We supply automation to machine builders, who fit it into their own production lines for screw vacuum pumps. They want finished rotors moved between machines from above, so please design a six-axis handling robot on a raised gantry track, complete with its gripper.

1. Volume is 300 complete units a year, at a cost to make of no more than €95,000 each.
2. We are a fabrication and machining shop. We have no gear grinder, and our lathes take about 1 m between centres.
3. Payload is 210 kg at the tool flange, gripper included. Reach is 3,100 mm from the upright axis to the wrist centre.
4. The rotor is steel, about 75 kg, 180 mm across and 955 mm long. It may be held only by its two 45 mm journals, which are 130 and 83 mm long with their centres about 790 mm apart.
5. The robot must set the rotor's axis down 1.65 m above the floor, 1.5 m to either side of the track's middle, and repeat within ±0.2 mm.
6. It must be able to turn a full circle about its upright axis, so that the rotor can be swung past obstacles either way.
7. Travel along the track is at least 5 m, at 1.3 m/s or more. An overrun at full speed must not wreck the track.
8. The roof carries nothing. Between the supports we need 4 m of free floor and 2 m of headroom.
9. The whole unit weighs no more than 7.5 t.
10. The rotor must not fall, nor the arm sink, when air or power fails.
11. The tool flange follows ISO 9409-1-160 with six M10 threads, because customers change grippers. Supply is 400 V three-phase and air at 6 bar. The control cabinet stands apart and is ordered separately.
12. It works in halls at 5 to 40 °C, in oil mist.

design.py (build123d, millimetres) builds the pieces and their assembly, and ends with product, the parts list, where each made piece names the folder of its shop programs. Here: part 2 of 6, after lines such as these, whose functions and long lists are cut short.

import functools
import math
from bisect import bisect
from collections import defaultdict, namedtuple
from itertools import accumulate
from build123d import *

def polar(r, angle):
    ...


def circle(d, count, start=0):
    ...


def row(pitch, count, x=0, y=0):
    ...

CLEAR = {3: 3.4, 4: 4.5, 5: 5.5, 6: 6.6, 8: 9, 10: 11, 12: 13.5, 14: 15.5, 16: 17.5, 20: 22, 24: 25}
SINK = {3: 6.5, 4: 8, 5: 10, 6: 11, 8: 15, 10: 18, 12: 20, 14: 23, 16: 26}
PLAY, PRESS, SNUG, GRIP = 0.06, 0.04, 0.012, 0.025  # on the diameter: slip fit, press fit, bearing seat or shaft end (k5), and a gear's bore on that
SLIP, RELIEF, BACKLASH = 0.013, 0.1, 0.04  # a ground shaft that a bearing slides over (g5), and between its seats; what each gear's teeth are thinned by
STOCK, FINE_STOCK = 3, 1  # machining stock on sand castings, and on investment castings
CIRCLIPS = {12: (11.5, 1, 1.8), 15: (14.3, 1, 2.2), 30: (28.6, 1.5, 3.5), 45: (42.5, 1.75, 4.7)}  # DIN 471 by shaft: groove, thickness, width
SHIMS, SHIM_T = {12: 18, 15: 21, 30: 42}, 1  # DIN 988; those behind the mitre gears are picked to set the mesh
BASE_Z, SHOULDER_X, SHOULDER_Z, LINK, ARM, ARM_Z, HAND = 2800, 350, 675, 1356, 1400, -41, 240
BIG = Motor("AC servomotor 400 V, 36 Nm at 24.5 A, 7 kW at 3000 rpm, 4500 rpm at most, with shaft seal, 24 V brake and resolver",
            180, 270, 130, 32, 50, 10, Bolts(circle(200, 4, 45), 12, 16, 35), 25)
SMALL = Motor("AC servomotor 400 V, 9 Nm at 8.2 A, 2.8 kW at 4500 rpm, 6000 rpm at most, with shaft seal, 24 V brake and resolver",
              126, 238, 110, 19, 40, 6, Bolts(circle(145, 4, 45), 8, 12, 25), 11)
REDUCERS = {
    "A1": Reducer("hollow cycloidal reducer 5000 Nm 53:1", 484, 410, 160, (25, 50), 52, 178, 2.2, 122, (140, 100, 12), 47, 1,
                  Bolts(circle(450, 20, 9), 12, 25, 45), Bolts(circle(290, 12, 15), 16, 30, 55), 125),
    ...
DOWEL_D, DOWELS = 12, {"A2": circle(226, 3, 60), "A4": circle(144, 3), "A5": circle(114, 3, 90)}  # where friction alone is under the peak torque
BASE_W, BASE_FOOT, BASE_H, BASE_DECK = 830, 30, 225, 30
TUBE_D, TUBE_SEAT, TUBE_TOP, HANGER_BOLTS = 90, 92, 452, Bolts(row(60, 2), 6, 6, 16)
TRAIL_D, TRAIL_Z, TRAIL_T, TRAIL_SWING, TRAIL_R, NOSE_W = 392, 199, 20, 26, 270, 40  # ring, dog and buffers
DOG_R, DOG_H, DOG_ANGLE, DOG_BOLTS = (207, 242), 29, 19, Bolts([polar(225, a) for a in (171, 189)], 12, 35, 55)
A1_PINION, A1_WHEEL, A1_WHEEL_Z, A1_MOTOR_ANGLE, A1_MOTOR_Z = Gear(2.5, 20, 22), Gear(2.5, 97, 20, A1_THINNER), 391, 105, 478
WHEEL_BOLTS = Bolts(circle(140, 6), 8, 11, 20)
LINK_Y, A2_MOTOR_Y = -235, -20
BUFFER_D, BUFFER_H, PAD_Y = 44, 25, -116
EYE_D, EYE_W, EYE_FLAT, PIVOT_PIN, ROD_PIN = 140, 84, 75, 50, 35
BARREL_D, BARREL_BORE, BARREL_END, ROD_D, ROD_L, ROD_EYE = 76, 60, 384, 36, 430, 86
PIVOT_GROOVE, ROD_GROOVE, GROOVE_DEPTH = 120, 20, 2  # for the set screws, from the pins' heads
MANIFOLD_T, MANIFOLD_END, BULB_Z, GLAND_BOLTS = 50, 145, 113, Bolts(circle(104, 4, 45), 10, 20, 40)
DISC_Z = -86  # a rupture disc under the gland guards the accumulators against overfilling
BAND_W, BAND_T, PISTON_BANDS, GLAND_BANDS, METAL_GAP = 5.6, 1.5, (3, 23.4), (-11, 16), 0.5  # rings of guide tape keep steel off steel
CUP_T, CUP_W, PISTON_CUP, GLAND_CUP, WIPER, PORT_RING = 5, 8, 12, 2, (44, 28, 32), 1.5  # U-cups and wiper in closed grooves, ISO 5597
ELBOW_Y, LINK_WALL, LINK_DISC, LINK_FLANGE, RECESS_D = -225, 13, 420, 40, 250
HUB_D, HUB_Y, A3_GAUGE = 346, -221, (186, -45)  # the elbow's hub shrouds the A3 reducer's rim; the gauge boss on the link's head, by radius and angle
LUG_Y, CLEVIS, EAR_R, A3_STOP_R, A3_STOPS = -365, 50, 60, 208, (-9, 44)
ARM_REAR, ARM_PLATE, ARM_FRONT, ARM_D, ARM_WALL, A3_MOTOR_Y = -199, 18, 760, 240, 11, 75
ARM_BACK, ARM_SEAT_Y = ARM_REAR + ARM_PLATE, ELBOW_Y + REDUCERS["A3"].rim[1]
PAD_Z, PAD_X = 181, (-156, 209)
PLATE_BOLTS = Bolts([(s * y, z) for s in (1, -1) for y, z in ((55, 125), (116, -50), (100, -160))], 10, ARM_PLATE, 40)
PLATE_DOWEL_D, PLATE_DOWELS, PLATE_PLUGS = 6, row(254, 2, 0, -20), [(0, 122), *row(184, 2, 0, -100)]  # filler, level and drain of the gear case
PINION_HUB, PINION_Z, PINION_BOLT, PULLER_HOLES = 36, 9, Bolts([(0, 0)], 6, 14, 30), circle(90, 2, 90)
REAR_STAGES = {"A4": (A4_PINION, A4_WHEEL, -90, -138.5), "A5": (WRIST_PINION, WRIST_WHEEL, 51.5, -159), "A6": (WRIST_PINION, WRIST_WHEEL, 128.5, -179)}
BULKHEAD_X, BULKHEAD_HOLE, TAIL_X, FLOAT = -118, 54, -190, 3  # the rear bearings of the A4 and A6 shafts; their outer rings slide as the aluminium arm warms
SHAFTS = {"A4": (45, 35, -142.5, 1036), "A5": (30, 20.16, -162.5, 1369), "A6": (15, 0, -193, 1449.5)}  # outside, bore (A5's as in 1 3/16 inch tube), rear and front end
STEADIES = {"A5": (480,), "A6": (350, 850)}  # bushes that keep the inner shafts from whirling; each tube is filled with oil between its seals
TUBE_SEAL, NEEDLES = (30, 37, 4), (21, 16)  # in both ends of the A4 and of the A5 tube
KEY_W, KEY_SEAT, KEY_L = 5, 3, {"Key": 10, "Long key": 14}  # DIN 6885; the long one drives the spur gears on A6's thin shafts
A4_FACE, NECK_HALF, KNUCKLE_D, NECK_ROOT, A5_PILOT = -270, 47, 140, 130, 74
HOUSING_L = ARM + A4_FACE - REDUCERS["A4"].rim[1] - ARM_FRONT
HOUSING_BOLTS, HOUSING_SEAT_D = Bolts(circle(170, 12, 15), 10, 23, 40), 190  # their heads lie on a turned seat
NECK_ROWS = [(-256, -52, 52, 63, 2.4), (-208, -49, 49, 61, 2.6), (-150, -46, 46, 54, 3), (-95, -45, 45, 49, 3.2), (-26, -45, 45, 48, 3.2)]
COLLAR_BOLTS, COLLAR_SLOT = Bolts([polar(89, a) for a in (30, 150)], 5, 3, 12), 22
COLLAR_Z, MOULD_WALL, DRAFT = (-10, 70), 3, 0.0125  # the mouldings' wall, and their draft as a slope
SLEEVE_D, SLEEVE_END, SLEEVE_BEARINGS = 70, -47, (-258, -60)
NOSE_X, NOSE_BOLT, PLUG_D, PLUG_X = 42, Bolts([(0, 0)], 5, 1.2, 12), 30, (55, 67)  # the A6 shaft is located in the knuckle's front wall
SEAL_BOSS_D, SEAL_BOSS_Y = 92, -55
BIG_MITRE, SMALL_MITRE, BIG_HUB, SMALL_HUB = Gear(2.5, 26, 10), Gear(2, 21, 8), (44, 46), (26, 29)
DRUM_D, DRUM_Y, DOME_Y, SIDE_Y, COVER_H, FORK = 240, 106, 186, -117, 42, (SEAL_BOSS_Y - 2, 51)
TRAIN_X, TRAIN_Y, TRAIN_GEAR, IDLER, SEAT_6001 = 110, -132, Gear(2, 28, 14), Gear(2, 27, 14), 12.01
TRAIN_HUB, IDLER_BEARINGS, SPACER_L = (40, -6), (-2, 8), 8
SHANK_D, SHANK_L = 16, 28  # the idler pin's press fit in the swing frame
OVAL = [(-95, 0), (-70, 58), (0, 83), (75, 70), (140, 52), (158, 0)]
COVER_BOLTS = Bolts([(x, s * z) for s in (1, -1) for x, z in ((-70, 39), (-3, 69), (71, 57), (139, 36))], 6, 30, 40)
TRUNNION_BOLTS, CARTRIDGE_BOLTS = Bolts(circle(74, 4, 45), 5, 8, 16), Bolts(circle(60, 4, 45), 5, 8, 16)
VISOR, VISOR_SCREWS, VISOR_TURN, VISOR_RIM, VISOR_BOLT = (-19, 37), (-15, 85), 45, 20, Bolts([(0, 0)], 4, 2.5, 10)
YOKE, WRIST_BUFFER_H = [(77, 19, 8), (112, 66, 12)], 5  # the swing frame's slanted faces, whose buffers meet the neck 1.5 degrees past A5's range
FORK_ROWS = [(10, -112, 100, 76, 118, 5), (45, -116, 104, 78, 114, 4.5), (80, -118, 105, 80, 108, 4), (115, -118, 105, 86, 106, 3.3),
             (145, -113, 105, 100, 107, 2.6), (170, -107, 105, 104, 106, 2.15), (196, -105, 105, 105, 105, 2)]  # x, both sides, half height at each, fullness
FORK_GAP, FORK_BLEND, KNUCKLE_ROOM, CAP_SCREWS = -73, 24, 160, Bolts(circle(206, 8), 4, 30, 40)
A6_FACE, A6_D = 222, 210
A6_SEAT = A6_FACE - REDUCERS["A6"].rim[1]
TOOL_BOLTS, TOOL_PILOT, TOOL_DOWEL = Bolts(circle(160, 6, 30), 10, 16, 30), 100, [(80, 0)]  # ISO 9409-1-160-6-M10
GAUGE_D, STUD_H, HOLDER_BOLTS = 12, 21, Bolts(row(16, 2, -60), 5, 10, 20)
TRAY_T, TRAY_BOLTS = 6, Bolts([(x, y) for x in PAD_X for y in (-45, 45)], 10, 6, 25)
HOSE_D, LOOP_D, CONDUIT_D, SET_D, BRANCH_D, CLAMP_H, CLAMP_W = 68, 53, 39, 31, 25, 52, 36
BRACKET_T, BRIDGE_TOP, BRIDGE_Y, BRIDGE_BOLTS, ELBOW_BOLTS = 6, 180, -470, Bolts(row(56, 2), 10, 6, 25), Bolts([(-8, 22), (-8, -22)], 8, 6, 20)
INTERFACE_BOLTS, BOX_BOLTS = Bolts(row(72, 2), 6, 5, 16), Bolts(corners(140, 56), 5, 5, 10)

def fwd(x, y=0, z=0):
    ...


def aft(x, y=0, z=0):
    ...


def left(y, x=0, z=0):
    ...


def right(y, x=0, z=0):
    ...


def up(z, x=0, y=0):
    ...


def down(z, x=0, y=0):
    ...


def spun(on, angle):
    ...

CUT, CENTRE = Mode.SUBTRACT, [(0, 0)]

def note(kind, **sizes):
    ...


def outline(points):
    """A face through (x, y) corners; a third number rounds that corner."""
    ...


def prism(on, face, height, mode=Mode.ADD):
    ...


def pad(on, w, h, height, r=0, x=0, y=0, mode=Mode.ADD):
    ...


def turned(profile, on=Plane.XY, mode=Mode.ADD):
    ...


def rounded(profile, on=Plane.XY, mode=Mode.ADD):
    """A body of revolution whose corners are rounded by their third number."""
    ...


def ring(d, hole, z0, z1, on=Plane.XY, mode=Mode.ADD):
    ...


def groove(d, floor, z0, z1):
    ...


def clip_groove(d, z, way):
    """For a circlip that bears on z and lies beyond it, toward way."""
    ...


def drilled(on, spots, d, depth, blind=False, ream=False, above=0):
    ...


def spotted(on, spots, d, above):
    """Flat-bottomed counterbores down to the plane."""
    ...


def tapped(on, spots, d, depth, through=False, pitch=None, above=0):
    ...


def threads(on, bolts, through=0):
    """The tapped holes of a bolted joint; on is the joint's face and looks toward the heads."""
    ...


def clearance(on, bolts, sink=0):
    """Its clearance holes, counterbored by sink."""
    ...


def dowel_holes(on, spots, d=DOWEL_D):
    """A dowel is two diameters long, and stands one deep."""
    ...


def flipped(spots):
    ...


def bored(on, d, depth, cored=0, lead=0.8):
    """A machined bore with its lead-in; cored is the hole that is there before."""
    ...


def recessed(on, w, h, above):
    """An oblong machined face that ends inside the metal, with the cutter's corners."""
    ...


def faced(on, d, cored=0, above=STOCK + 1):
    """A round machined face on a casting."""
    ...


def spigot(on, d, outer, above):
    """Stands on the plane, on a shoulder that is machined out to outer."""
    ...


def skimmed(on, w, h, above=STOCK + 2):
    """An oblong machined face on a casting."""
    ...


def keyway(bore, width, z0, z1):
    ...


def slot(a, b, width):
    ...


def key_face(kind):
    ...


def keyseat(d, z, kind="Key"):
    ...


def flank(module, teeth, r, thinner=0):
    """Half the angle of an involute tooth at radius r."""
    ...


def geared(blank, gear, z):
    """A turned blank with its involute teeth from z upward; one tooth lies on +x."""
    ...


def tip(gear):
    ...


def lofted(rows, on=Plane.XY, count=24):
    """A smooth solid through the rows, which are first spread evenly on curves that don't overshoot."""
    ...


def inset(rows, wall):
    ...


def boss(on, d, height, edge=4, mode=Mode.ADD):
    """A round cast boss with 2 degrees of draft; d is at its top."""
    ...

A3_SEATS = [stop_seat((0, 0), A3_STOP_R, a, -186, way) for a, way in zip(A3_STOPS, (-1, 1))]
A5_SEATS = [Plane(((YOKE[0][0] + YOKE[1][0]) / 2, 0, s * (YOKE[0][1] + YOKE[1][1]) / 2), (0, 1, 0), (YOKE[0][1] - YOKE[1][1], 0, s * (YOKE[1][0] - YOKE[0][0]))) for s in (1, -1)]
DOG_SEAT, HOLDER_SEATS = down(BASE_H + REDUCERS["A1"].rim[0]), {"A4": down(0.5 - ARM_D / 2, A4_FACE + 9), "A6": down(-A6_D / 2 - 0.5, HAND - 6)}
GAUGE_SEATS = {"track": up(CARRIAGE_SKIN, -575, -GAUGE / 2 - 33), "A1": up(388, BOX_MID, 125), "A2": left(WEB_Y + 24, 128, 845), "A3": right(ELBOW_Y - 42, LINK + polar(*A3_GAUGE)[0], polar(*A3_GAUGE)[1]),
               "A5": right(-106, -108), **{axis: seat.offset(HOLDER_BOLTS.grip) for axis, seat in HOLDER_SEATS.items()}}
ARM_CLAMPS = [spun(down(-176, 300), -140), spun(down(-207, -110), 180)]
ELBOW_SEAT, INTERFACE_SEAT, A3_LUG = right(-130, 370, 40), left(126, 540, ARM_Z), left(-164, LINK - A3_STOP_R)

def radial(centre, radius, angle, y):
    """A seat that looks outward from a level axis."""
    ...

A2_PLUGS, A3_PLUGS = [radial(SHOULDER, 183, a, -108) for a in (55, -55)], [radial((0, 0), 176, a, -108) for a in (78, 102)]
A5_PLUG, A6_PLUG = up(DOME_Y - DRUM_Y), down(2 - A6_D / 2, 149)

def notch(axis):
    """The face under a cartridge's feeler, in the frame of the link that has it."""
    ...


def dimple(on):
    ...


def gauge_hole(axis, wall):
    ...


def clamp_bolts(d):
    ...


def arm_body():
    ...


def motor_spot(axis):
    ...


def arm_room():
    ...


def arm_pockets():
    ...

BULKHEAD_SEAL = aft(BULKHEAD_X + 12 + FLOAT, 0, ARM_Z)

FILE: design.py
def make_arm():
    a3 = REDUCERS["A3"]
    with BuildPart() as arm:
        add(arm_body())
        add([arm_room(), arm_pockets()], mode=CUT)
        faced(right(HUB_Y), HUB_D + 4, HUB_D - 24)
        bored(right(HUB_Y), a3.flange + 2, ARM_SEAT_Y - HUB_Y - STOCK - 1, HUB_D - 24)
        faced(right(ARM_SEAT_Y), a3.flange + 2, 260)
        bored(right(ARM_SEAT_Y), a3.body, 56, 258)
        threads(right(ARM_SEAT_Y), a3.case)
        bored(right(-96), 62, 8, lead=0)
        bored(right(-88), 56, 6, lead=0)
        for seat in A3_PLUGS:
            tapped(seat, CENTRE, 10, 10, pitch=1, above=4)
            drilled(seat, CENTRE, 8, 50)
        faced(left(A3_MOTOR_Y), 233)
        bored(left(A3_MOTOR_Y), BIG.spigot, 5)
        bored(left(A3_MOTOR_Y - 5), 60, 27, lead=0)
        threads(left(A3_MOTOR_Y), BIG.bolts)
        skimmed(aft(ARM_BACK, 0, -20), 290, 400)
        threads(aft(ARM_BACK), PLATE_BOLTS._replace(spots=flipped(PLATE_BOLTS.spots)))
        dowel_holes(aft(ARM_BACK), flipped(PLATE_DOWELS), PLATE_DOWEL_D)
        bored(aft(BULKHEAD_X, 0, ARM_Z), 68 + SLIP, 12 + FLOAT, BULKHEAD_HOLE, 0.5)
        bored(BULKHEAD_SEAL, 62, 7, BULKHEAD_HOLE, 0)
        faced(fwd(ARM_FRONT, 0, ARM_Z), ARM_D + 6, 134)
        bored(fwd(ARM_FRONT, 0, ARM_Z), 140, 8, 134)
        threads(fwd(ARM_FRONT, 0, ARM_Z), HOUSING_BOLTS)
        for x in PAD_X:
            skimmed(up(PAD_Z, x), 50, 140)
        threads(up(PAD_Z), TRAY_BOLTS)
        for seat in A3_SEATS:
            tapped(seat, CENTRE, 10, 18)
        for seat in ARM_CLAMPS:
            threads(seat, clamp_bolts(SET_D))
        threads(ELBOW_SEAT, ELBOW_BOLTS)
        threads(INTERFACE_SEAT, INTERFACE_BOLTS, ARM_WALL + 8)
        dimple(notch("A3"))
    return arm.part


def make_motor_plate():
    """Its z runs forward from the motors' seat."""
    with BuildPart() as plate:
        pad(Plane.XY, 272, 356, ARM_PLATE, 58, 0, -27)
        for axis in REAR_STAGES:
            y, z = motor_spot(axis)
            bored(up(ARM_PLATE, y, z), SMALL.spigot, ARM_PLATE, SMALL.spigot - 4)
            threads(up(ARM_PLATE, y, z), SMALL.bolts, ARM_PLATE)
        bored(up(ARM_PLATE, 0, ARM_Z), 32 + SLIP, ARM_BACK - SHAFTS["A6"][2] + 1.5, lead=0.5)
        dowel_holes(up(ARM_PLATE), PLATE_DOWELS, PLATE_DOWEL_D)
        tapped(up(ARM_PLATE), PLATE_PLUGS, 16, ARM_PLATE, True, 1.5)
        clearance(Plane.XY, PLATE_BOLTS)
    return plate.part


HOUSING_ROOM = [(0, -8), (28, -8), (28, 7), (54, 7, 6), (66, HOUSING_BOLTS.grip + STOCK), (109, HOUSING_BOLTS.grip + STOCK, 8),
                (109, HOUSING_L - 50, 20), (94, HOUSING_L - 32), (94, HOUSING_L + STOCK), (0, HOUSING_L + STOCK)]


@functools.cache
def housing_body():
    with BuildPart() as body:
        ring(ARM_D, 0, -8, HOUSING_L + STOCK)
    return body.part


@functools.cache
def housing_room():
    with BuildPart() as room:
        rounded(HOUSING_ROOM)
    return room.part


HOUSING_PLUGS = [left(ARM_D / 2 - 2, 0, z) for z in (205, 250)]


def make_wrist_housing():
    with BuildPart() as housing:
        add(housing_body())
        add(housing_room(), mode=CUT)
        faced(down(-5), ARM_D + 4, 56)
        bored(down(-5), 65, 8, 56)
        spigot(down(0), 140 - PLAY, ARM_D + 4, 5)
        drilled(down(0), HOUSING_BOLTS.spots, CLEAR[HOUSING_BOLTS.d], HOUSING_BOLTS.grip)
        faced(up(HOUSING_L), ARM_D + 4, 188)
        bored(up(HOUSING_L), REDUCERS["A4"].body, 40, 188)
        faced(up(HOUSING_BOLTS.grip), HOUSING_SEAT_D, 120)
        threads(up(HOUSING_L), REDUCERS["A4"].case)
        for seat in HOUSING_PLUGS:
            spotted(seat, CENTRE, 24, 3)
            tapped(seat, CENTRE, 16, 11, True, 1.5)
        holder = Plane(fwd(ARM_FRONT - ARM).location.inverse() * HOLDER_SEATS["A4"].location)
        recessed(Plane(holder.location * Pos(-61, 0)), 40, 56, 2)
        threads(holder, HOLDER_BOLTS)
    return housing.part


def visor_seat(angle):
    return radial((0, 0), KNUCKLE_D / 2, angle, sum(VISOR) / 2 + 10)


@functools.cache
def neck_body():
    with BuildPart() as body:
        add(lofted(NECK_ROWS, count=10))
        rounded([(0, -5), (96, -5), (96, 22), (64, 22), (0, 23)], fwd(A4_FACE))
        ring(KNUCKLE_D, 0, -NECK_HALF, NECK_HALF + STOCK, left(0))
        ring(SEAL_BOSS_D, 0, SEAL_BOSS_Y - STOCK, 0, left(0))
        boss(notch("A5").offset(-9), 20, 9, 2)
    return body.part


@functools.cache
def neck_room():
    with BuildPart() as room:
        rounded([(0, -5), (31, -5), (31, 45), (37, 52), (37, -A4_FACE - 16), (0, -A4_FACE - 16)], fwd(A4_FACE))
        ring(65, 0, SEAL_BOSS_Y - STOCK, NECK_HALF + STOCK, left(0))
    return room.part


NECK_PLUGS = [radial((0, 0), KNUCKLE_D / 2 - 1, angle, 0) for angle in (58, -58)]  # the bevel gears' oil, and a sight of their contact


def make_neck():
    a4 = REDUCERS["A4"]
    with BuildPart() as neck:
        add(neck_body())
        add(neck_room(), mode=CUT)
        faced(aft(A4_FACE - 2), 196, 62)
        bored(aft(A4_FACE - 2), 2 * hub(a4) + PLAY, 2, 62, 0.5)
        bored(aft(A4_FACE), 88, 6, 62, 0)
        bored(aft(A4_FACE + 6), SLEEVE_D, 46, 62)
        ring(200, NECK_ROOT, a4.carrier.grip, a4.carrier.grip + 6, fwd(A4_FACE), CUT)
        drilled(aft(A4_FACE), a4.carrier.spots, CLEAR[a4.carrier.d], a4.carrier.grip)
        for turn in (0, 180):
            threads(spun(fwd(A4_FACE + 20), turn), COLLAR_BOLTS)
        faced(left(NECK_HALF), KNUCKLE_D + 2, 64)
        bored(left(NECK_HALF), A5_PILOT, 30, 64)
        threads(left(NECK_HALF), carrier_bolts(REDUCERS["A5"]))
        dowel_holes(aft(A4_FACE), DOWELS["A4"])
        dowel_holes(left(NECK_HALF), DOWELS["A5"])
        spotted(notch("A4").offset(-STUD_H), CENTRE, 15, 2)
        tapped(notch("A4").offset(-STUD_H), CENTRE, 8, 12)
        dimple(notch("A5"))
        faced(right(SEAL_BOSS_Y), SEAL_BOSS_D + 2, 64)
        bored(right(SEAL_BOSS_Y), 72 - SNUG, 9 - NECK_HALF - SEAL_BOSS_Y, 64, 0.5)
        bored(fwd(KNUCKLE_D / 2), 28 + SLIP, KNUCKLE_D / 2 - NOSE_X, lead=0)
        drilled(fwd(NOSE_X), CENTRE, 24, 13)
        tapped(fwd(KNUCKLE_D / 2), CENTRE, PLUG_D, KNUCKLE_D / 2 - PLUG_X[0] + 1.5, pitch=1.5)
        for seat in NECK_PLUGS:
            tapped(seat, CENTRE, 16, 12, pitch=1.5, above=1.5)
            drilled(seat, CENTRE, 14, 40)
        for angle in VISOR_SCREWS:
            tapped(visor_seat(angle), CENTRE, 4, 10)
    return neck.part


def oval(shrink=0):
    points = OVAL + [(x, -z) for x, z in OVAL[-2:0:-1]]
    middle = (OVAL[0][0] + OVAL[-1][0]) / 2
    return Face(Wire([Edge.make_spline([Vector(x - shrink * (x - middle) / (OVAL[-1][0] - middle), z * (1 - shrink / OVAL[2][1])) for x, z in points], periodic=True)]))


def fork_section(x, y0, y1, low, high, n):
    """From y0 to y1, and rising from low to high across it."""
    full = lambda v: math.copysign(abs(v) ** (2 / n), v)
    turns = [(full(u), full(v)) for u, v in circle(2, 32, 360 / 64)]
    return Wire([Edge.make_spline([Vector(x, (y0 + y1 + u * (y1 - y0)) / 2, v * (low + high + u * (high - low)) / 2) for u, v in turns], periodic=True, parameters=list(range(33)))])


@functools.cache
def fork_gap():
    """The neck's room between the cheeks, which run round into the yoke."""
    (a, b, r), (c, d, _) = YOKE
    far = (a + 3.2 * (c - a), b + 3.2 * (d - b))
    with BuildPart() as gap:
        prism(right(FORK[1]), outline([(a, b, r), far, (-200, far[1]), (-200, -far[1]), (far[0], -far[1]), (a, -b, r)]), FORK[1] - FORK_GAP)
        fillet([edge for face in gap.faces().filter_by(Axis.Y) for edge in face.edges() if edge.center().X > 50], FORK_BLEND)
    return gap.part


@functools.cache
def swing_body():
    with BuildPart() as body:
        add(Solid.make_loft([fork_section(*r) for r in FORK_ROWS]))
        split(bisect_by=aft(A6_SEAT + STOCK))
        prism(right(FORK_GAP + FORK_BLEND), oval(-3), FORK_GAP + FORK_BLEND - SIDE_Y + STOCK)
        add(fork_gap(), mode=CUT)
        rounded([(0, FORK[1]), (DRUM_D / 2, FORK[1], 8), (DRUM_D / 2, DRUM_Y + STOCK), (0, DRUM_Y + STOCK)], left(0))
        pad(GAUGE_SEATS["A5"].offset(-33), 44, 22, 33, 10, 11)
        rounded([(0, -2), (58, -2), (SEAL_BOSS_D / 2, 9, 8), (SEAL_BOSS_D / 2, FORK[0] - FORK_GAP, 1), (0, FORK[0] - FORK_GAP)], left(FORK_GAP))
        ring(KNUCKLE_ROOM, 0, FORK[0] + 6, FORK[1], left(0), CUT)
    return body.part


@functools.cache
def swing_rooms():
    with BuildPart() as drum:
        ring(REDUCERS["A5"].body - 8, 0, FORK[1], DRUM_Y + STOCK, left(0))
        ring(54, 0, SIDE_Y - STOCK, FORK[1], left(0))
    with BuildPart() as nose:
        rounded([(0, 110), (28, 110, 6), (28, 137), (62, 137), (84, 145, 4), (84, A6_SEAT + STOCK), (0, A6_SEAT + STOCK)], spun(fwd(0), 90))
        ring(42, 0, 0, STOCK - SIDE_Y, right(0, TRAIN_X))
        prism(left(62), outline([(101, -15), (101, 15), (92, 62, 6), (147, 48), (147, -48), (92, -62, 6)]), 16)  # oil pockets
        pad(right(-70, 122), 50, 90, 16, 8)
    return [drum.part, nose.part]


def make_swing_frame():
    a5, a6 = REDUCERS["A5"], REDUCERS["A6"]
    with BuildPart() as frame:
        add(swing_body())
        add(swing_rooms(), mode=CUT)
        skimmed(left(DRUM_Y, 22), 300, 250)
        bored(left(DRUM_Y), a5.body, DRUM_Y - FORK[1] + 1, a5.body - 8)
        threads(left(DRUM_Y), a5.case)
        skimmed(right(SIDE_Y, 32), 274, 190)
        bored(right(SIDE_Y), 60, FORK[0] - SIDE_Y + 1, 54)
        threads(right(SIDE_Y), TRUNNION_BOLTS)
        bored(right(SIDE_Y, TRAIN_X), 48, 106, 42)
        threads(right(SIDE_Y, TRAIN_X), CARTRIDGE_BOLTS)
        drilled(right(SIDE_Y, TRAIN_X / 2), CENTRE, SHANK_D, SHANK_L + 4, blind=True, ream=True)
        threads(right(SIDE_Y), COVER_BOLTS)
        faced(fwd(A6_SEAT), A6_D + 4, 168)
        bored(fwd(A6_SEAT), a6.body, 32, 168)
        threads(fwd(A6_SEAT), a6.case)
        tapped(A6_PLUG, CENTRE, 10, 10, pitch=1, above=2)
        drilled(A6_PLUG, CENTRE, 8, 22)
        for seat in A5_SEATS:
            tapped(seat, CENTRE, 8, 11)
        gauge_hole("A5", 33)
        skimmed(Plane(HOLDER_SEATS["A6"].location * Pos(-61, 0)), 36, 30)
        threads(HOLDER_SEATS["A6"], HOLDER_BOLTS)
    return frame.part


# ---------------------------------------------------------------- covers, stops and flange
CAP_SKIRT = REDUCERS["A5"].rim[1] - REDUCERS["A5"].rim[0]
CAP_POCKET, CAP_RELIEF = 10, 4  # depths of the rooms for the reducer's screw heads and for its rear step


@functools.cache
def cap_body():
    r, h = DRUM_D / 2, DOME_Y - DRUM_Y
    with BuildPart() as body:
        rounded([(0, -2), (r + 0.5, -2), (r - 1, h - 22, 34), (42, h, 220), (0, h)])
    return body.part


@functools.cache
def cap_room():
    r, h = DRUM_D / 2, DOME_Y - DRUM_Y
    with BuildPart() as room:
        rounded([(0, -2), (r - 11, -2), (r - 11.5, CAP_SKIRT - 2), (r - 28, CAP_SKIRT - 2), (r - 29, h - 23, 14), (42, h - 9, 200), (0, h - 9)])
    return room.part


def make_drum_cap():
    """It covers the A5 reducer's screws, whose heads lie in pockets."""
    a5 = REDUCERS["A5"]
    with BuildPart() as cap:
        add(cap_body())
        add(cap_room(), mode=CUT)
        faced(down(0.5), DRUM_D + 4, DRUM_D - 24)
        bored(down(0.5), a5.flange + 0.4, CAP_SKIRT - 0.5, DRUM_D - 58, 0.5)
        bored(down(CAP_SKIRT), a5.body + 0.4, CAP_RELIEF, DRUM_D - 58, 0)
        spotted(down(CAP_SKIRT + CAP_POCKET), a5.case.spots, SINK[a5.case.d], CAP_POCKET)
        clearance(up(CAP_SKIRT), CAP_SCREWS, 22)
        tapped(A5_PLUG, CENTRE, 10, 9, True, 1)
    return cap.part


COVER_PLUGS = [left(82, 14, 20), right(-82, 14, 20)]  # filler and drain of the train's oil


@functools.cache
def cover_body():
    with BuildPart() as body:
        prism(up(-2), oval(), COVER_H + 2)
        fillet(body.edges().group_by(Axis.Z)[-1], 14)
    return body.part


@functools.cache
def cover_room():
    with BuildPart() as room:
        prism(up(-2), outline([(-56, -56, 50), (50, -50), (TRAIN_X + 38, -36, 35), (TRAIN_X + 38, 36, 35), (50, 50), (-56, 56, 50)]), COVER_H - 4)
        for x, y in (p for p in COVER_BOLTS.spots if p[0] > TRAIN_X):  # bosses keep the front counterbores out of the oil
            rounded([(0, -2), (7.5, -2), (11, COVER_H - 6), (0, COVER_H - 6)], up(0, x, y), CUT)
    return room.part


def make_gear_cover():
    with BuildPart() as cover:
        add(cover_body())
        add(cover_room(), mode=CUT)
        skimmed(down(0, 32), 264, 176, 3)
        clearance(Plane.XY, COVER_BOLTS, COVER_H - COVER_BOLTS.grip)
        for seat in COVER_PLUGS:
            tapped(seat, CENTRE, 10, 10, pitch=1, above=2)
            drilled(seat, CENTRE, 8, 34)
    return cover.part


@functools.cache
def collar_room():
    """Inside the cone, with the neck's way through it."""
    (foot, top), w = COLLAR_Z, MOULD_WALL
    with BuildPart() as room:
        rounded([(0, foot), (118 - w, foot), (117.5 - w, 3, 8), (64.5, top - w, 2), (0, top - w)])
        add(lofted(inset(NECK_ROWS, -1.5), Plane((0, 0, -A4_FACE), (0, 0, 1), (0, 1, 0)), 10) & Solid.make_cylinder(100, top + 10))
        for x, y in COLLAR_BOLTS.spots:
            rounded([(0, 20), (7.5, 20), (8, 55), (0, 55)], up(0, x, y), CUT)
    return room.part


def make_neck_collar():
    """Half of the cone that covers the neck's flange and the A4 reducer's screws; z runs forward from that reducer's face."""
    foot, top = COLLAR_Z
    with BuildPart() as collar:
        rounded([(0, foot), (118, foot), (117.5, 4, 11), (66, top, 5), (0, top)])
        add(collar_room(), mode=CUT)
        split(bisect_by=Plane((0, 0.2, foot), (1, 0, 0), (0, 1, -DRAFT)))
        for x, y in COLLAR_BOLTS.spots:
            rounded([(0, 20), (2.75, 20), (2.75, 20 + COLLAR_BOLTS.grip), (5, 20 + COLLAR_BOLTS.grip), (5.5, 55), (0, 55)], up(0, x, y), CUT)
        loft([up(z) * slot((0, 88), (0, 130), COLLAR_SLOT + 2 * DRAFT * z) for z in (foot - 1, top)], mode=CUT)  # in the lower half, A4's reference stud stands in it
    return collar.part


@functools.cache
def visor_shell():
    """z points through the middle of its arc."""
    (a, b), r = VISOR, KNUCKLE_D / 2 + VISOR_BOLT.grip
    with BuildPart() as shell:
        ring(2 * r, KNUCKLE_D, a, b, left(0))
        loft([up(z) * outline([(r + 2, a + less), (r + 2, b - less), (-r - 2, b - less), (-r - 2, b - 14 + less), (-12, a + less, 30)]) for z, less in ((VISOR_RIM, 0.2), (r + 1, 1.4))], mode=Mode.INTERSECT)
    return shell.part


def make_visor():
    with BuildPart() as visor:
        add(visor_shell())
        for angle in VISOR_SCREWS:
            drilled(visor_seat(angle + VISOR_TURN).offset(VISOR_BOLT.grip), CENTRE, CLEAR[VISOR_BOLT.d], VISOR_BOLT.grip + 1)
    return visor.part


def make_trailing_ring():
    with BuildPart() as trailing:
        with BuildSketch(up(TRAIL_Z)):
            Circle(TRAIL_D / 2 + 22)
            Rectangle(TRAIL_R + BUFFER_D / 2, NOSE_W, align=(Align.MIN, Align.CENTER))
            fillet(vertices().filter_by(lambda v: 200 < v.X < TRAIL_R), 20)
            Circle(TRAIL_D / 2 + 0.3, mode=CUT)
        extrude(amount=TRAIL_T)
    return trailing.part


def make_ring_keeper():
    """Stands on the trailing ring, 1 mm under the reducer's case."""
    with BuildPart() as keeper:
        pad(Plane.XY, 8, 20, BASE_H + 3 - TRAIL_Z - TRAIL_T)
    return keeper.part


def make_stop_nose():
    """Lies flat: its x is the radius, its y is up. Its tongue passes under the column's screw heads, and meets only the dog."""
    z, tongue = TRAIL_Z + TRAIL_T, DOG_SEAT.origin.Z - 14
    with BuildPart() as nose:
        prism(up(-NOSE_W / 2), outline([(DOG_R[0], z), (TRAIL_R + BUFFER_D / 2, z), (324, tongue + 4, 20), (324, 283, 24), (249, 283, 24), (249, tongue, 4), (DOG_R[0], tongue)]), NOSE_W)
    return nose.part


def make_stop_dog():
    """z runs down from the A1 reducer's rim, two of whose screws hold it."""
    with BuildPart() as dog:
        ring(2 * DOG_R[1], 2 * DOG_R[0], 0, DOG_H)
        for s, side in ((1, left), (-1, right)):
            split(bisect_by=Plane(Rot(0, 0, s * DOG_ANGLE) * side(s * NOSE_W / 2).location))
        grip = DOG_BOLTS.grip - REDUCERS["A1"].case.grip
        clearance(Plane.XY, DOG_BOLTS._replace(grip=grip), DOG_H - grip)
    return dog.part


def make_gauge_holder():
    """Reaches across a wrist joint; its origin is under the cartridge."""
    with BuildPart() as holder:
        pad(Plane.XY, 88, 20, HOLDER_BOLTS.grip, 3, -33)
        clearance(Plane.XY, HOLDER_BOLTS)
        tapped(up(HOLDER_BOLTS.grip), CENTRE, GAUGE_D, HOLDER_BOLTS.grip, True, 1)
    return holder.part


def make_tool_flange():
    t = HAND - A6_FACE
    seat = hub(REDUCERS["A6"]) + PLAY / 2
    with BuildPart() as flange:
        turned([(0, 0), (seat, 0), (seat, -2.5, 0.5), (102, -2.5, 1), (102, t, 1), (TOOL_PILOT / 2, t, 0.8), (TOOL_PILOT / 2, t - 8), (0, t - 8)])
        groove(204, 198, 2, 6)
        clearance(Plane.XY, REDUCERS["A6"].carrier, t - REDUCERS["A6"].carrier.grip)
        threads(up(t), TOOL_BOLTS, t + 2.5)
        drilled(up(t), TOOL_DOWEL, 10, 12, blind=True, ream=True)
        dimple(notch("A6"))
    return flange.part


# ---------------------------------------------------------------- cycloidal reducers: z runs from the output face to the input
def hub(r):
    return round(0.96 * r.ring)


def levels(r):
    """Where the output plate, the two discs and the hold plate end, and where the spur gears lie."""
    return [round(f * r.length) for f in (0.30, 0.46, 0.62, 0.82, 0.86, 0.96)]


def posts(r):
    outer, inner, spread = r.post
    return [[polar(outer, a - spread), polar(outer, a + spread), polar(inner, a)] for a in (0, 120, 240)]


def carrier_bolts(r):
    return r.carrier._replace(spots=r.carrier.spots or [p for post in posts(r) for p in post])


def post_faces(r, room=0):
    return [Face(Wire.make_polygon(post).offset_2d(0.1 * r.ring + room)) for post in posts(r)]


def crank_spots(r):
    return circle(2 * r.cranks, 3, 60)


def journal(r):
    return round(0.24 * r.ring)


def race(r):
    """A main bearing's bore, outside and width, and where the two stand."""
    z, width = levels(r), round(0.11 * r.length)
    return 2 * hub(r) - 6, 2 * round(1.08 * r.ring), width, (z[0] - width - 1, z[2] + 1)


def make_reducer_case(r):
    z, outside, pin = levels(r), race(r)[1], 0.03 * r.ring
    body = r.body / 2 - PLAY / 2
    with BuildPart() as case:
        turned([(outside / 2, 4), (body, 4, 1), (body, r.rim[0]), (r.flange / 2, r.rim[0], 1), (r.flange / 2, r.rim[1], 1), (body, r.rim[1]), (body, z[3] + 1),
                (outside / 2, z[3] + 1), (outside / 2, z[2] + 1), (r.ring, z[2] + 1), (r.ring, z[0] - 1), (outside / 2, z[0] - 1)])
        with BuildSketch(up(z[0])):  # the ring pins, drawn in their grooves
            with PolarLocations(r.ring, r.pins):
                Circle(pin)
        extrude(amount=z[2] - z[0])
        if r is REDUCERS["A5"]:  # a spider takes the thrust of its input gear
            ring(2 * body - 4, outside, z[3], z[5] + 6)
            for angle in (60, 180, 300):
                pad(spun(up(z[5] + 3), angle), body, 12, 3, x=body / 2 - 4)
        drilled(up(r.rim[1]), r.case.spots, r.case.d if r is REDUCERS["A2"] else CLEAR[r.case.d], r.rim[1] - r.rim[0])
        if r in (REDUCERS["A4"], REDUCERS["A6"]):  # their screws are sunk
            spotted(down(r.rim[1] - r.case.grip), r.case.spots, SINK[r.case.d], r.rim[1] - r.rim[0] - r.case.grip)
        if r is REDUCERS["A5"]:
            drilled(up(r.rim[1]), CAP_SCREWS.spots, CAP_SCREWS.d, 14)
    return case.part

def make_reducer_carrier(axis):
    r = REDUCERS[axis]
    z, (bore, _, width, seats), bolts = levels(r), race(r), carrier_bolts(r)
    with BuildPart() as carrier:
        ring(2 * hub(r), 2 * r.hole, 0, z[0])
        for face in post_faces(r):
            prism(up(z[0]), face, z[2] - z[0])
        ring(2 * hub(r), 2 * r.hole, z[2], z[3])
        ring(2 * r.hole + 8, 0, z[2] + 3, z[3], mode=CUT)
        ring(2 * r.hole + 14, 0, z[2] + 3, z[2] + 9, mode=CUT)
        for seat in seats:
            ring(2 * hub(r) + 2, bore - PLAY, seat - 0.05, seat + width + 0.05, mode=CUT)
        drilled(up(z[3]), crank_spots(r), journal(r) + PLAY, z[3] - round(0.6 * z[0]))
        if r.carrier.spots:
            drilled(down(0), bolts.spots, bolts.d, bolts.length - bolts.grip + 3)
        else:
            clearance(Plane.XY, bolts, z[3] - bolts.grip)
        if axis in DOWELS:
            dowel_holes(down(0), flipped(DOWELS[axis]))
        if axis == "A5":  # its pilot in the neck
            turned([(0, -4), (A5_PILOT / 2 - SLIP / 2, -4, 0.5), (A5_PILOT / 2 - SLIP / 2, 0), (0, 0)])
            ring(50, 0, -4, 4, mode=CUT)
    return carrier.part


def make_reducer_disc(r, side):
    """One lobe fewer than there are pins; the two discs run half a turn apart."""
    z, e, lobes = levels(r), side * r.throw, []
    for k in range(8 * (r.pins - 1)):
        t = k * 45 / (r.pins - 1)
        normal = Vector(*polar(r.ring, t)) - Vector(*polar(e * r.pins, r.pins * t))
        lobes.append(Vector(*polar(r.ring, t)) - Vector(*polar(e, r.pins * t)) - normal.normalized() * (0.03 * r.ring + 0.2))
    with BuildPart() as wheel:
        prism(up(0.1), Face(Wire([Edge.make_three_point_arc(lobes[k - 2], lobes[k - 1], lobes[k]) for k in range(1, len(lobes), 2)])), z[1] - z[0] - 0.2 if side > 0 else z[2] - z[1] - 0.2)
        drilled(up(z[0]), crank_spots(r), journal(r) + 10 + PLAY, z[0])
        drilled(up(z[0]), CENTRE, 2 * r.hole + 6, z[0])
        for face in post_faces(r, r.throw + 1):
            prism(Plane.XY, face, z[0], CUT)
    return wheel.part


def make_reducer_crank(r):
    """With the needle cages on its two throws, and its spur gear at the pitch circle."""
    z = levels(r)
    with BuildPart() as crank:
        ring(journal(r), 0, round(0.6 * z[0]) + 0.1, z[5])
        ring(journal(r) + 10, 0, z[0] + 0.1, z[1] - 0.1, up(0, r.throw))
        ring(journal(r) + 10, 0, z[1] + 0.1, z[2] - 0.1, up(0, -r.throw))
        ring(2 * r.cranks * r.stage / (1 + r.stage) - 0.6, 0, z[4], z[5])
    return crank.part


def make_reducer_input(axis):
    """The sun gear, in its bearing in the carrier, with the end that takes the drive."""
    r = REDUCERS[axis]
    z, sun = levels(r), 2 * r.cranks / (1 + r.stage) - 0.6
    with BuildPart() as shaft:
        ring(2 * r.hole + 14 - PLAY, 0, z[2] + 3.05, z[2] + 8.95)
        ring(2 * r.hole + 8 - PLAY, 0, z[2] + 4, z[3] + 1)
        ring(sun, 0, z[3], z[5] + 2)
        if axis == "A1":
            top = A1_WHEEL_Z - BASE_H
            ring(160, 0, z[5] + 2, top)
            ring(116 - PLAY, 0, top, top + 6)
            drilled(up(top), WHEEL_BOLTS.spots, WHEEL_BOLTS.d, top - z[5] - 2)
        elif axis in ("A2", "A3"):
            seat = A2_MOTOR_Y - LINK_Y if axis == "A2" else A3_MOTOR_Y - ELBOW_Y
            ring(28, 0, z[5] + 1, seat - 56)
            bore = (BIG.shaft + PLAY / 2) / 2
            turned([(0, seat - 58), (23, seat - 58, 3), (23, seat - 7), (bore, seat - 7, 0.8), (bore, seat - 52), (0, seat - 52)])
            if axis == "A3":  # the seal's track
                ring(48, 0, z[5] + 5, z[5] + 20)
            keyway(BIG.shaft, BIG.key, seat - 52, seat - 7)
        elif axis == "A4":
            floor = ARM + A4_FACE - SHAFTS[axis][3]
            ring(60, 0, z[5] + 2, floor + 24)
            ring(SHAFTS[axis][0] - GRIP, 0, floor, floor + 24, mode=CUT)
            keyway(SHAFTS[axis][0], KEY_W, floor, floor + 24)
        elif axis == "A5":
            ring(2 * r.hole - PLAY, 0, 0, z[2] + 4)
            ring(30 + SNUG, 0, -19, 0)
            ring(SHIMS[30], 0, 0, 3)
            keyseat(30, -10)
        else:
            ring(15 + SNUG, 0, z[5], A6_FACE - TRAIN_X - 16.5)
            ring(SHIMS[15], 0, z[5], A6_FACE - TRAIN_X - SMALL_HUB[1] - SHIM_T)
            keyseat(15, A6_FACE - TRAIN_X - MITRE_KEY)
        if axis in ("A1", "A4"):
            ring(2 * r.hole, 0, 0, 2 * r.length, mode=CUT)
    return shaft.part


def make_ring(bore, outside, width):
    with BuildPart() as part:
        ring(outside, bore, 0, width)
    return part.part


def make_reducer_bearing(r):
    return make_ring(*race(r)[:3])


def make_lip_seal(bore, outside, width):
    with BuildPart() as seal:
        a, b = bore / 2 - 0.85, outside / 2 + 0.1  # as moulded: lip and rim press
        wall = min(2, (b - a) / 3.2)
        turned([(a + wall, 0), (b, 0), (b, width), (b - wall, width), (b - wall, 1.5), (a + 1.75 * wall, 1.5), (a + wall, width - 0.5), (a, width - 1.5)])
    return seal.part


def make_reducer_seal(r):
    return make_lip_seal(2 * hub(r), race(r)[1], round(0.08 * r.length))


# ---------------------------------------------------------------- servomotors: z runs from the flange to the resolver, the sockets are on +y
def motor_section(m, less=0):
    a, b = m.square / 2 - less, 0.29 * m.square - less
    return outline([(a, -b), (a, b), (b + 4, b + 4), (b, a), (-b, a), (-b - 4, b + 4), (-a, b), (-a, -b), (-b - 4, -b - 4), (-b, -a), (b, -a), (b + 4, -b - 4)])


def motor_levels(m):
    """Stator from and to, rear bearing, brake, resolver."""
    return [round(f * m.length) for f in (0.11, 0.54, 0.58, 0.68, 0.86)]


def motor_sockets(m):
    """The mouths of the power and the resolver socket, which look backward, and their threads."""
    return [(s * (d // 2 + 6), m.square / 2 + d // 2 + 9, round(0.8 * m.length), d) for s, d in ((1, 40 if m is BIG else 23), (-1, 23))]


def make_motor_housing(m):
    z, inside = motor_levels(m), round(0.78 * m.square)
    with BuildPart() as housing:
        pad(Plane.XY, m.square, m.square, m.bolts.grip, 0.16 * m.square)
        prism(Plane.XY, motor_section(m, 1), m.length - 14)
        for a, b in ((0.13, 0.51), (0.52, 0.75), (0.76, 0.93)):
            prism(up(round(a * m.length)), motor_section(m), round((b - a) * m.length))
        boss(up(m.length - 14), 0.64 * m.square, 14)
        turned([(0, -4), (m.spigot / 2 - PLAY / 2, -4, 0.5), (m.spigot / 2 - PLAY / 2, 0), (0, 0)])
        for x, y, mouth, d in motor_sockets(m):
            pad(left(m.square / 2 - 2, x, mouth - 17 - d // 2), d + 3, d + 3, d + 11, 4)
            ring(d, 0, mouth - 20, mouth, up(0, x, y))
        seat, shaft = m.shaft + 8, m.shaft / 2 + 3
        rounded([(0, -4), (shaft, -4), (shaft, 4), (seat, 4), (seat, 20), (inside / 2, 20), (inside / 2, z[2]), (seat, z[2]), (seat, z[2] + 16), (shaft, z[2] + 16), (shaft, z[3]),
                 (inside / 2, z[3]), (inside / 2, z[4] - 4), (26, z[4] - 4), (26, m.length - 5), (0, m.length - 5)], mode=CUT)
        clearance(Plane.XY, m.bolts)
    return housing.part


def make_motor_stator(m):
    z, outside, bore = motor_levels(m), round(0.78 * m.square), round(0.48 * m.square)
    with BuildPart() as stator:
        ring(outside, bore, z[0] + 14, z[1] - 14)
        rounded([(bore / 2 + 3, z[0], 5), (outside / 2 - 4, z[0], 5), (outside / 2 - 4, z[1], 5), (bore / 2 + 3, z[1], 5)])  # the winding heads
    return stator.part


def make_motor_rotor(m):
    z, d = motor_levels(m), m.shaft + 3
    with BuildPart() as rotor:
        turned([(0, -m.reach), (m.shaft / 2 + SNUG / 2, -m.reach, 1), (m.shaft / 2 + SNUG / 2, -6), (d / 2 - PLAY / 2, -6), (d / 2 - PLAY / 2, 20.1), (d / 2 + 4, 20.1), (d / 2 + 4, z[2] - 0.1),
                (d / 2 - PLAY / 2, z[2] - 0.1), (d / 2 - PLAY / 2, z[4] - 2), (10, z[4] - 2), (10, z[4] + 20), (0, z[4] + 20)])
        ring(round(0.48 * m.square) - 1.6, 0, z[0] + 14, z[1] - 14)
        ring(0.6 * m.square, 0, z[3] + 6, z[3] + 11)  # the brake disc
        pad(up(3 - m.reach), m.key, m.key - 0.04, m.reach - 14, x=m.shaft / 2 - 0.1 * m.key)
        if m is SMALL:  # centre thread, DIN 332
            drilled(down(-m.reach), CENTRE, PINION_BOLT.d, 19)
    return rotor.part


def make_motor_bearing(m):
    return make_ring(m.shaft + 3, 2 * m.shaft + 16, 16)


def make_motor_brake(m):
    z = motor_levels(m)
    with BuildPart() as brake:
        ring(round(0.78 * m.square), m.shaft + 8, z[3], z[4] - 8)
        ring(0.6 * m.square + 3, 0, z[3] + 5.7, z[3] + 11.3, mode=CUT)
    return brake.part


def make_resolver():
    return make_ring(21, 52, 18)


# ---------------------------------------------------------------- gears and shafts
def make_a1_wheel():
    w = A1_WHEEL.width
    with BuildPart() as wheel:
        geared([(58, 0, 0.8), (tip(A1_WHEEL), 0), (tip(A1_WHEEL), w), (58, w, 0.8)], A1_WHEEL, 0)
        clearance(Plane.XY, WHEEL_BOLTS, w - WHEEL_BOLTS.grip)
    return wheel.part


def make_a1_pinion():
    """z runs from the motor's flange."""
    end = A1_MOTOR_Z - A1_WHEEL_Z + 1
    z, r = end - A1_PINION.width, (BIG.shaft - GRIP) / 2
    with BuildPart() as pinion:
        geared([(r, 6, 0.8), (25, 6, 1), (25, z), (tip(A1_PINION), z), (tip(A1_PINION), end), (0, end), (0, 51), (r, 51)], A1_PINION, z)
        groove(50, 41, 53, z)
        keyway(BIG.shaft, BIG.key, 6, 48)
    return pinion.part


def make_wrist_pinion(axis):
    """z runs from the motor's flange. A screw draws the floor of its bore against the shaft's end."""
    gear, wheel, _, x = REAR_STAGES[axis]
    z, r, outside, seat = x - ARM_REAR - (gear.width - wheel.width) / 2, SMALL.shaft / 2, PINION_HUB / 2, SMALL.reach + PINION_BOLT.grip
    top = z + gear.width
    end = [(6.5, top, 0.5), (6.5, seat)] if top > seat else [(outside, top), (outside, seat, 1)] if top < seat else []
    with BuildPart() as pinion:
        geared([(r, PINION_Z, 0.5), (outside, PINION_Z, 1), (outside, z), (tip(gear), z), (tip(gear), top), *end, (0, seat), (0, SMALL.reach), (r, SMALL.reach)], gear, z)
        groove(SMALL.shaft, 26, SMALL.reach - 5, SMALL.reach - 1)  # the keyway's run-out
        keyway(SMALL.shaft, SMALL.key, PINION_Z, SMALL.reach - 4)
        clearance(up(SMALL.reach), PINION_BOLT)
    return pinion.part


def make_spur_gear(gear, bore, key=KEY_W, collar=(0, 0), pullers=()):
    """collar: its diameter, and its length over the teeth or, if negative, under them."""
    r, w, (d, length) = bore / 2, gear.width, collar
    under = [(r, length, 0.5), (d / 2, length, 0.5), (d / 2, 0)] if length < 0 else [(r, 0, 0.5)]
    over = [(d / 2, w), (d / 2, w + length, 0.5), (r, w + length, 0.5)] if length > 0 else [(r, w, 0.5)]
    with BuildPart() as wheel:
        geared([*under, (tip(gear), 0), (tip(gear), w), *over], gear, 0)
        keyway(bore, key, min(length, 0), w + max(length, 0))
        if pullers:
            tapped(up(w), pullers, 8, w, True)
    return wheel.part


def wheel_bore(axis):
    """So light a fit that the wheel slides on at 120 C, with no force on the bearings."""
    return round(SHAFTS[axis][0] + shaft_steps(axis)[0][1] - SNUG, 3)


def make_rear_wheel(axis):
    _, gear, _, x = REAR_STAGES[axis]
    collar = {"A4": (56, BULKHEAD_X - x - gear.width), "A5": (0, 0), "A6": (26, ARM_BACK - x)}[axis]
    return make_spur_gear(gear, wheel_bore(axis), collar=collar, pullers=PULLER_HOLES)


def make_idler():
    """The rib lies between its two bearings."""
    (a, b), seat, w = IDLER_BEARINGS, (28 - SNUG) / 2, IDLER.width
    with BuildPart() as idler:
        geared([(seat, a, 0.5), (19, a, 0.5), (19, 0), (tip(IDLER), 0), (tip(IDLER), w), (19, w), (19, b + 8, 0.5), (seat, b + 8, 0.5), (seat, b), (12, b), (12, a + 8), (seat, a + 8)], IDLER, 0)
    return idler.part


def shaft_keys(axis):
    """A drive shaft's two keys: where each lies along the arm, and its kind."""
    _, wheel, _, x = REAR_STAGES[axis]
    rear = ((ARM_BACK + x + wheel.width) / 2, "Long key") if axis == "A6" else (x + wheel.width / 2, "Key")
    return rear, (SHAFTS[axis][3] - {"A4": 12, "A5": 7, "A6": 72.5}[axis], "Key")


def shaft_clips(axis):
    """Where its circlips bear, and the way each lies from there; from the rear."""
    _, wheel, _, x = REAR_STAGES[axis]
    return {"A4": [(x, -1), (BULKHEAD_X + 12, 1)],
            "A5": [(x, -1), (x + wheel.width, 1), *((ARM + seat, -1) for seat in SLEEVE_BEARINGS)],
            "A6": [(TAIL_X, -1), (x + wheel.width, 1), (ARM - SMALL_HUB[1], -1)]}[axis]


def shaft_steps(axis):
    """Up to where it has which size over the nominal one. Only the seats are tight."""
    d, _, rear, front = SHAFTS[axis]
    clips, steady = [x for x, _ in shaft_clips(axis)], STEADIES["A5"][0]
    if axis == "A5":
        return [(rear + 40, -SLIP), (steady - 10, -RELIEF), (steady + 30, -SLIP), (SHAFTS["A4"][3] - 20, -RELIEF), (clips[2] - 1, -SLIP), (front, SNUG)]
    if axis == "A6":
        return [(clips[1] + 0.5, SNUG), (clips[2] - 0.5, -SLIP), (ARM - 16, SNUG), (ARM + NOSE_X - SHIM_T, -RELIEF), (front, SEAT_6001 - d)]
    return [(front, SNUG)]


def make_drive_shaft(axis):
    """z is the arm's x."""
    d, bore, rear, front = SHAFTS[axis]
    steps = [(x, (d + over) / 2) for x, over in shaft_steps(axis)]
    side = [p for (x, a), (_, b) in zip(steps, steps[1:]) for p in ((a, x), (b, x + (SLIP < abs(a - b) < 1)))]  # a cone leads seals and bearings off a relief
    with BuildPart() as shaft:
        turned([(bore / 2, rear), (steps[0][1], rear, 0.3), *side, (steps[-1][1], front, 0.3), (bore / 2, front)])
        for x, way in shaft_clips(axis):
            clip_groove(d, x, way)
        for x, kind in shaft_keys(axis):
            keyseat(d, x, kind)
        if axis == "A6":
            threads(up(front), NOSE_BOLT)
        else:  # seats for the next shaft's seals or needle bearings
            seat, depth = TUBE_SEAL[1:] if axis == "A4" else NEEDLES
            for end in (down(rear), up(front)):
                bored(end, seat, depth, bore, 0.3)
    return shaft.part


MITRE_KEY, CROSS_BEARINGS = 23, (38, 116)
CROSS_KEYS = (MITRE_KEY, "Key"), (-TRAIN_Y + (TRAIN_GEAR.width + TRAIN_HUB[1]) / 2, "Long key")


def make_cross_shaft():
    """z runs outward from the apex of its bevel gear."""
    a, b, end = CROSS_BEARINGS[0] + 9, CROSS_BEARINGS[1], -TRAIN_Y + TRAIN_GEAR.width + 3
    with BuildPart() as shaft:
        r = 7.5 + SNUG / 2
        turned([(0, 16.5), (r, 16.5, 0.5), (r, a), (9.5, a, 0.3), (9.5, b, 0.3), (r, b), (r, end, 0.5), (0, end)])
        clip_groove(15, -TRAIN_Y + TRAIN_GEAR.width, 1)
        for z, kind in CROSS_KEYS:
            keyseat(15, z, kind)
    return shaft.part


def make_cartridge(d, bolts, nose=0):
    """Carries a cross shaft. With a nose it is the trunnion on which the swing frame's right cheek turns."""
    a, b, face = CROSS_BEARINGS[0], CROSS_BEARINGS[1] + 9, -SIDE_Y
    r, rim, seat = d / 2 - PLAY / 2, math.hypot(*bolts.spots[0]) + 5, 16 - SNUG / 2
    start = [(nose / 2, a, 0.5), (nose / 2, -FORK[0]), (r, -FORK[0], 0.8)] if nose else [(r, a, 0.8)]
    with BuildPart() as cartridge:
        turned([(seat, a, 0.5), *start, (r, face), (rim, face), (rim, b, 0.5), (seat, b, 0.5), (seat, b - 9), (13.5, b - 9), (13.5, a + 9), (seat, a + 9)])
        clearance(up(face), bolts)
    return cartridge.part


def make_idler_pin():
    a, b = (SIDE_Y - TRAIN_Y + z for z in (IDLER_BEARINGS[0], IDLER_BEARINGS[1] + 8))
    r = (SHANK_D + PRESS) / 2
    with BuildPart() as pin:
        turned([(0, -SHANK_L), (r, -SHANK_L, 0.8), (r, 0), (9, 0), (9, a), (SEAT_6001 / 2, a), (SEAT_6001 / 2, b + 2.5, 0.5), (0, b + 2.5)])
        clip_groove(12, b, 1)
    return pin.part


def make_bearing_plug():
    """Clamps the outer ring of the A6 shaft's locating bearing, and shuts the oil in; z is the neck's x."""
    r, start, (a, b) = PLUG_D / 2, NOSE_X + 8, PLUG_X
    with BuildPart() as plug:
        turned([(11, start, 0.5), (13.8, start, 0.5), (13.8, a), (r, a + r - 13.8), (r, b, 1), (0, b), (0, start + 8), (11, start + 8)])
        note("thread", d=PLUG_D, pitch=1.5, z0=a, z1=b)
        drilled(up(b), row(18, 2), 4, 4, blind=True)  # for a pin spanner
    return plug.part


def make_circlip(d):
    floor, thickness, width = CIRCLIPS[d]
    with BuildPart() as clip:
        ring(floor + 2 * width, floor - 0.2, 0, thickness)  # sprung onto the floor of its groove
        for s in (1, -1):
            eye = up(0, *polar(floor / 2 + 0.8 * width, s * math.degrees(1.2 * width / (floor / 2 + 0.8 * width))))
            ring(1.5 * width, 0, 0, thickness, eye)
            ring(0.6 * width, 0, 0, thickness, eye, CUT)
        pad(Plane.XY, d, 1.1 * width, thickness, x=d / 2, mode=CUT)
    return clip.part


def make_pinion_sleeve():
    """Holds the A5 shaft's seal and two bearings in the neck; z runs forward from the A4 reducer's face."""
    end, r, seat, rear = SLEEVE_END - A4_FACE, SLEEVE_D / 2, (55 - SNUG) / 2, SLEEVE_BEARINGS[0] + 13 - A4_FACE
    with BuildPart() as sleeve:
        turned([(seat, 0, 0.5), (43.5, 0, 0.5), (43.5, 6), (r + PRESS / 2, 6), (r + PRESS / 2, 44), (r - 1, 47), (r - 1, end, 1), (seat, end, 0.5),
                (seat, end - 13), (24, end - 13), (24, rear), (seat, rear)])
    return sleeve.part


def make_steady(axis):
    """A bush round that axis's shaft, glued into the tube outside it."""
    return make_bush(SHAFTS[axis][0] + 0.2, SHAFTS[{"A5": "A4", "A6": "A5"}[axis]][1] - 0.15, 20)


def make_mitre_gear(gear, bore, hub_size):
    """The apex is at the origin, one tooth on +x."""
    m, n, c = gear.module, gear.teeth, math.sqrt(0.5)
    r = m * n / 2
    toe = 1 - gear.width * c / r
    heel = lambda h: (r + h * c, r - h * c)
    with BuildPart() as wheel:
        top, root = heel(m), heel(-1.6 * m)
        rounded([(bore / 2, root[1] * toe), (root[0] * toe, root[1] * toe), (top[0] * toe, top[1] * toe), top, root, (hub_size[0] / 2, root[1] + 1),
                 (hub_size[0] / 2, hub_size[1]), (bore / 2, hub_size[1])])
        side = [(heel(h), 180 / n - flank(m, n / c, r / c + h) / c) for h in (-1.25 * m, -0.6 * m, 0, 0.55 * m, 1.1 * m)]
        gap = [Vector(*polar(p[0], s * a), p[1]) for s in (1, -1) for p, a in side[::s]]
        gap = [v * (2 * r / (v.X + v.Z)) for v in gap]
        cutter = Solid.make_loft([Wire.make_polygon([v * f for v in gap]) for f in (toe - 0.03, 1.03)], True)
        add([Rot(0, 0, (k + 0.5) * 360 / n) * cutter for k in range(n)], mode=CUT)
        keyway(bore, KEY_W, 0, hub_size[1])
    return wheel.part


def make_key(kind):
    with BuildPart() as key:
        prism(fwd(0), key_face(kind), KEY_W)
    return key.part


def make_cable_tube():
    z0, r, seat = BASE_H - BASE_DECK, TUBE_D / 2, TUBE_SEAT / 2 + PRESS
    with BuildPart() as tube:
        turned([(r - 5, z0 - 6, 2), (r + 5, z0 - 6, 1), (r + 5, z0), (seat, z0), (seat, BASE_H - 2), (r, BASE_H), (r, TUBE_TOP, 1), (r - 5, TUBE_TOP, 2)])
    return tube.part


# ---------------------------------------------------------------- counterbalance
NIPPLE_SEAT = left(EYE_D / 2, 0, EYE_W / 2)


def eye_body():
    """Lies flat: z is the pivot's axis."""
    with BuildPart() as body:
        with BuildSketch():
            Circle(EYE_D / 2)
            Rectangle(EYE_FLAT + FINE_STOCK, EYE_W + 6, align=(Align.MIN, Align.CENTER))
            fillet(vertices().filter_by(lambda v: 40 < v.X < 60), 12)
            Circle(PIVOT_PIN / 2 + 3, mode=CUT)
        extrude(amount=EYE_W)
    return body.part


def make_cylinder_eye():
    with BuildPart() as eye:
        add(eye_body())
        skimmed(fwd(EYE_FLAT, 0, EYE_W / 2), EYE_W + 8, EYE_W + 2, FINE_STOCK + 1)
        bored(up(EYE_W), PIVOT_PIN + 10, EYE_W, PIVOT_PIN + 6)
        tapped(NIPPLE_SEAT, CENTRE, 6, 8)
        drilled(NIPPLE_SEAT, CENTRE, 4.5, (EYE_D - PIVOT_PIN) / 2)
    return eye.part


def make_pivot_bush():
    bore, outside, a, b = PIVOT_PIN / 2 + PLAY, PIVOT_PIN / 2 + 5 + PRESS, -0.9, EYE_W + 0.9
    with BuildPart() as bush:
        turned([(bore, a, 0.5), (outside, a, 0.5), (outside, b, 0.5), (bore, b, 0.5)])
        drilled(left(outside, 0, EYE_W / 2), CENTRE, 6, 8)  # for the grease
    return bush.part


def make_barrel():
    with BuildPart() as barrel:
        turned([(BARREL_BORE / 2, EYE_FLAT, 1.5), (BARREL_D / 2, EYE_FLAT), (BARREL_D / 2, BARREL_END - 0.5), (BARREL_BORE / 2, BARREL_END - 0.5, 1.5)])
        drilled(left(BARREL_D / 2, 0, BARREL_END - 22), CENTRE, 8, BARREL_D)  # oil ports
        drilled(right(-BARREL_D / 2, 0, EYE_FLAT + 6), CENTRE, 4, 10)  # breather
    return barrel.part


def manifold_body():
    end = MANIFOLD_END + FINE_STOCK
    with BuildPart() as body:
        prism(up(-FINE_STOCK), outline([(s * x, s * y, 11) for s in (1, -1) for x, y in ((25, -end), (25, -75), (52, -50), (52, 50), (25, 75), (25, end))]), MANIFOLD_T + 2 * FINE_STOCK)
        ring(BARREL_D - 4, 0, -FINE_STOCK, MANIFOLD_T + FINE_STOCK, mode=CUT)
    return body.part


def make_manifold():
    """z runs forward; the oil gallery joins the cylinder to both accumulators."""
    end, z = MANIFOLD_END, MANIFOLD_T - 22
    with BuildPart() as manifold:
        add(manifold_body())
        for face in (up(MANIFOLD_T), down(0)):
            skimmed(face, 106, 2 * end + 4, FINE_STOCK + 1)
        bored(up(MANIFOLD_T), BARREL_D + 0.1, MANIFOLD_T, BARREL_D - 4, 3)  # the front seam lies in this bevel
        threads(up(MANIFOLD_T), GLAND_BOLTS)
        tapped(down(0), [(0, BULB_Z), (0, -BULB_Z)], 20, 26, pitch=1.5)
        for face in (left(end, 0, z), right(-end, 0, z)):
            skimmed(face, 54, MANIFOLD_T + 10, FINE_STOCK + 1)
            tapped(face, CENTRE, 16, 15, pitch=1.5)
            drilled(face, CENTRE, 8, end - BARREL_D / 2 + 2)
        tapped(up(MANIFOLD_T, 0, DISC_Z), CENTRE, 16, 16, pitch=1.5)
    return manifold.part


def make_gland():
    r, hole = BARREL_BORE / 2 - PLAY / 2, ROD_D + METAL_GAP
    with BuildPart() as gland:
        turned([(hole / 2, -14, 0.5), (r, -14, 1), (r, 0), (62, 0), (62, 20, 1), (32, 20), (32, 36, 2), (hole / 2, 36, 0.5)])
        groove(2 * r, BARREL_BORE - 5, -9, -5)
        for z in GLAND_BANDS:
            groove(hole, ROD_D + 2 * BAND_T, z, z + BAND_W)
        groove(hole, ROD_D + 2 * CUP_T, GLAND_CUP, GLAND_CUP + CUP_W)
        groove(hole, *WIPER)
        clearance(Plane.XY, GLAND_BOLTS)
    return gland.part


def make_guide_band(bore, outside):
    """Cut on the slant, so that it springs into its groove."""
    with BuildPart() as band:
        ring(outside, bore, 0.1, BAND_W - 0.1)
        pad(spun(fwd(0, 0, BAND_W / 2), 45), 1.5, 3 * BAND_W, outside, mode=CUT)
    return band.part


def make_u_cup(bore, outside, width):
    """As moulded: its lips, toward +z, are wider than its groove."""
    a, b = bore / 2, outside / 2
    with BuildPart() as cup:
        rounded([(a + 0.1, 0), (b - 0.1, 0), (b + 0.5, width - 0.8), (b - 0.2, width), (b - 1.4, width), ((a + b) / 2, width / 2), (a + 1.4, width), (a + 0.2, width), (a - 0.5, width - 0.8)])
    return cup.part


def make_piston_rod():
    r, piston = ROD_D / 2 - PLAY / 2, (BARREL_BORE - METAL_GAP) / 2
    with BuildPart() as rod:
        turned([(0, 0), (piston, 0, 1), (piston, 32, 1), (r, 32), (r, ROD_L, 1.5), (12, ROD_L), (12, ROD_L + 32, 1.5), (0, ROD_L + 32)])
        for z in PISTON_BANDS:
            groove(2 * piston, BARREL_BORE - 2 * BAND_T, z, z + BAND_W)
        groove(2 * piston, BARREL_BORE - 2 * CUP_T, PISTON_CUP, PISTON_CUP + CUP_W)
        groove(24, 21, ROD_L, ROD_L + 4)
        note("thread", d=24, pitch=2, z0=ROD_L + 4, z1=ROD_L + 32)
    return rod.part


def make_rod_eye():
    with BuildPart() as eye:
        ring(88, 0, -CLEVIS / 2 + 2, CLEVIS / 2 - 2, fwd(0))
        ring(42, 0, -ROD_EYE, -30)
        ring(ROD_PIN + 0.1, 0, -CLEVIS, CLEVIS, fwd(0), CUT)
        drilled(down(-ROD_EYE), CENTRE, 24, 38)
    return eye.part


def make_pin(d, length, head, lock):
    """A push fit, with a groove for its set screw and a thread to draw it."""
    r = d / 2 - PLAY / 4
    with BuildPart() as pin:
        turned([(0, -length), (r, -length, 1.5), (r, 0), (head / 2, 0), (head / 2, 8, 1.5), (0, 8)])
        groove(d, d - 2 * GROOVE_DEPTH, -lock - 4.5, 4.5 - lock)
        tapped(up(8), CENTRE, 10, 14)
    return pin.part


def make_accumulator():
    with BuildPart() as bulb:
        rounded([(4, -16), (10, -16), (10, 0), (22, 0), (22, 22), (62, 40, 45), (62, 160, 45), (16, 182), (16, 196, 3), (0, 196), (0, 172), (55, 152, 36), (55, 46, 36), (4, 28)])
    return bulb.part


def make_o_ring(bore, cord):
    with BuildPart() as seal:
        Torus((bore + cord) / 2, cord / 2)
    return seal.part


# ---------------------------------------------------------------- small standard parts
def hexagon(across):
    return outline(circle(across / math.cos(math.radians(30)), 6))
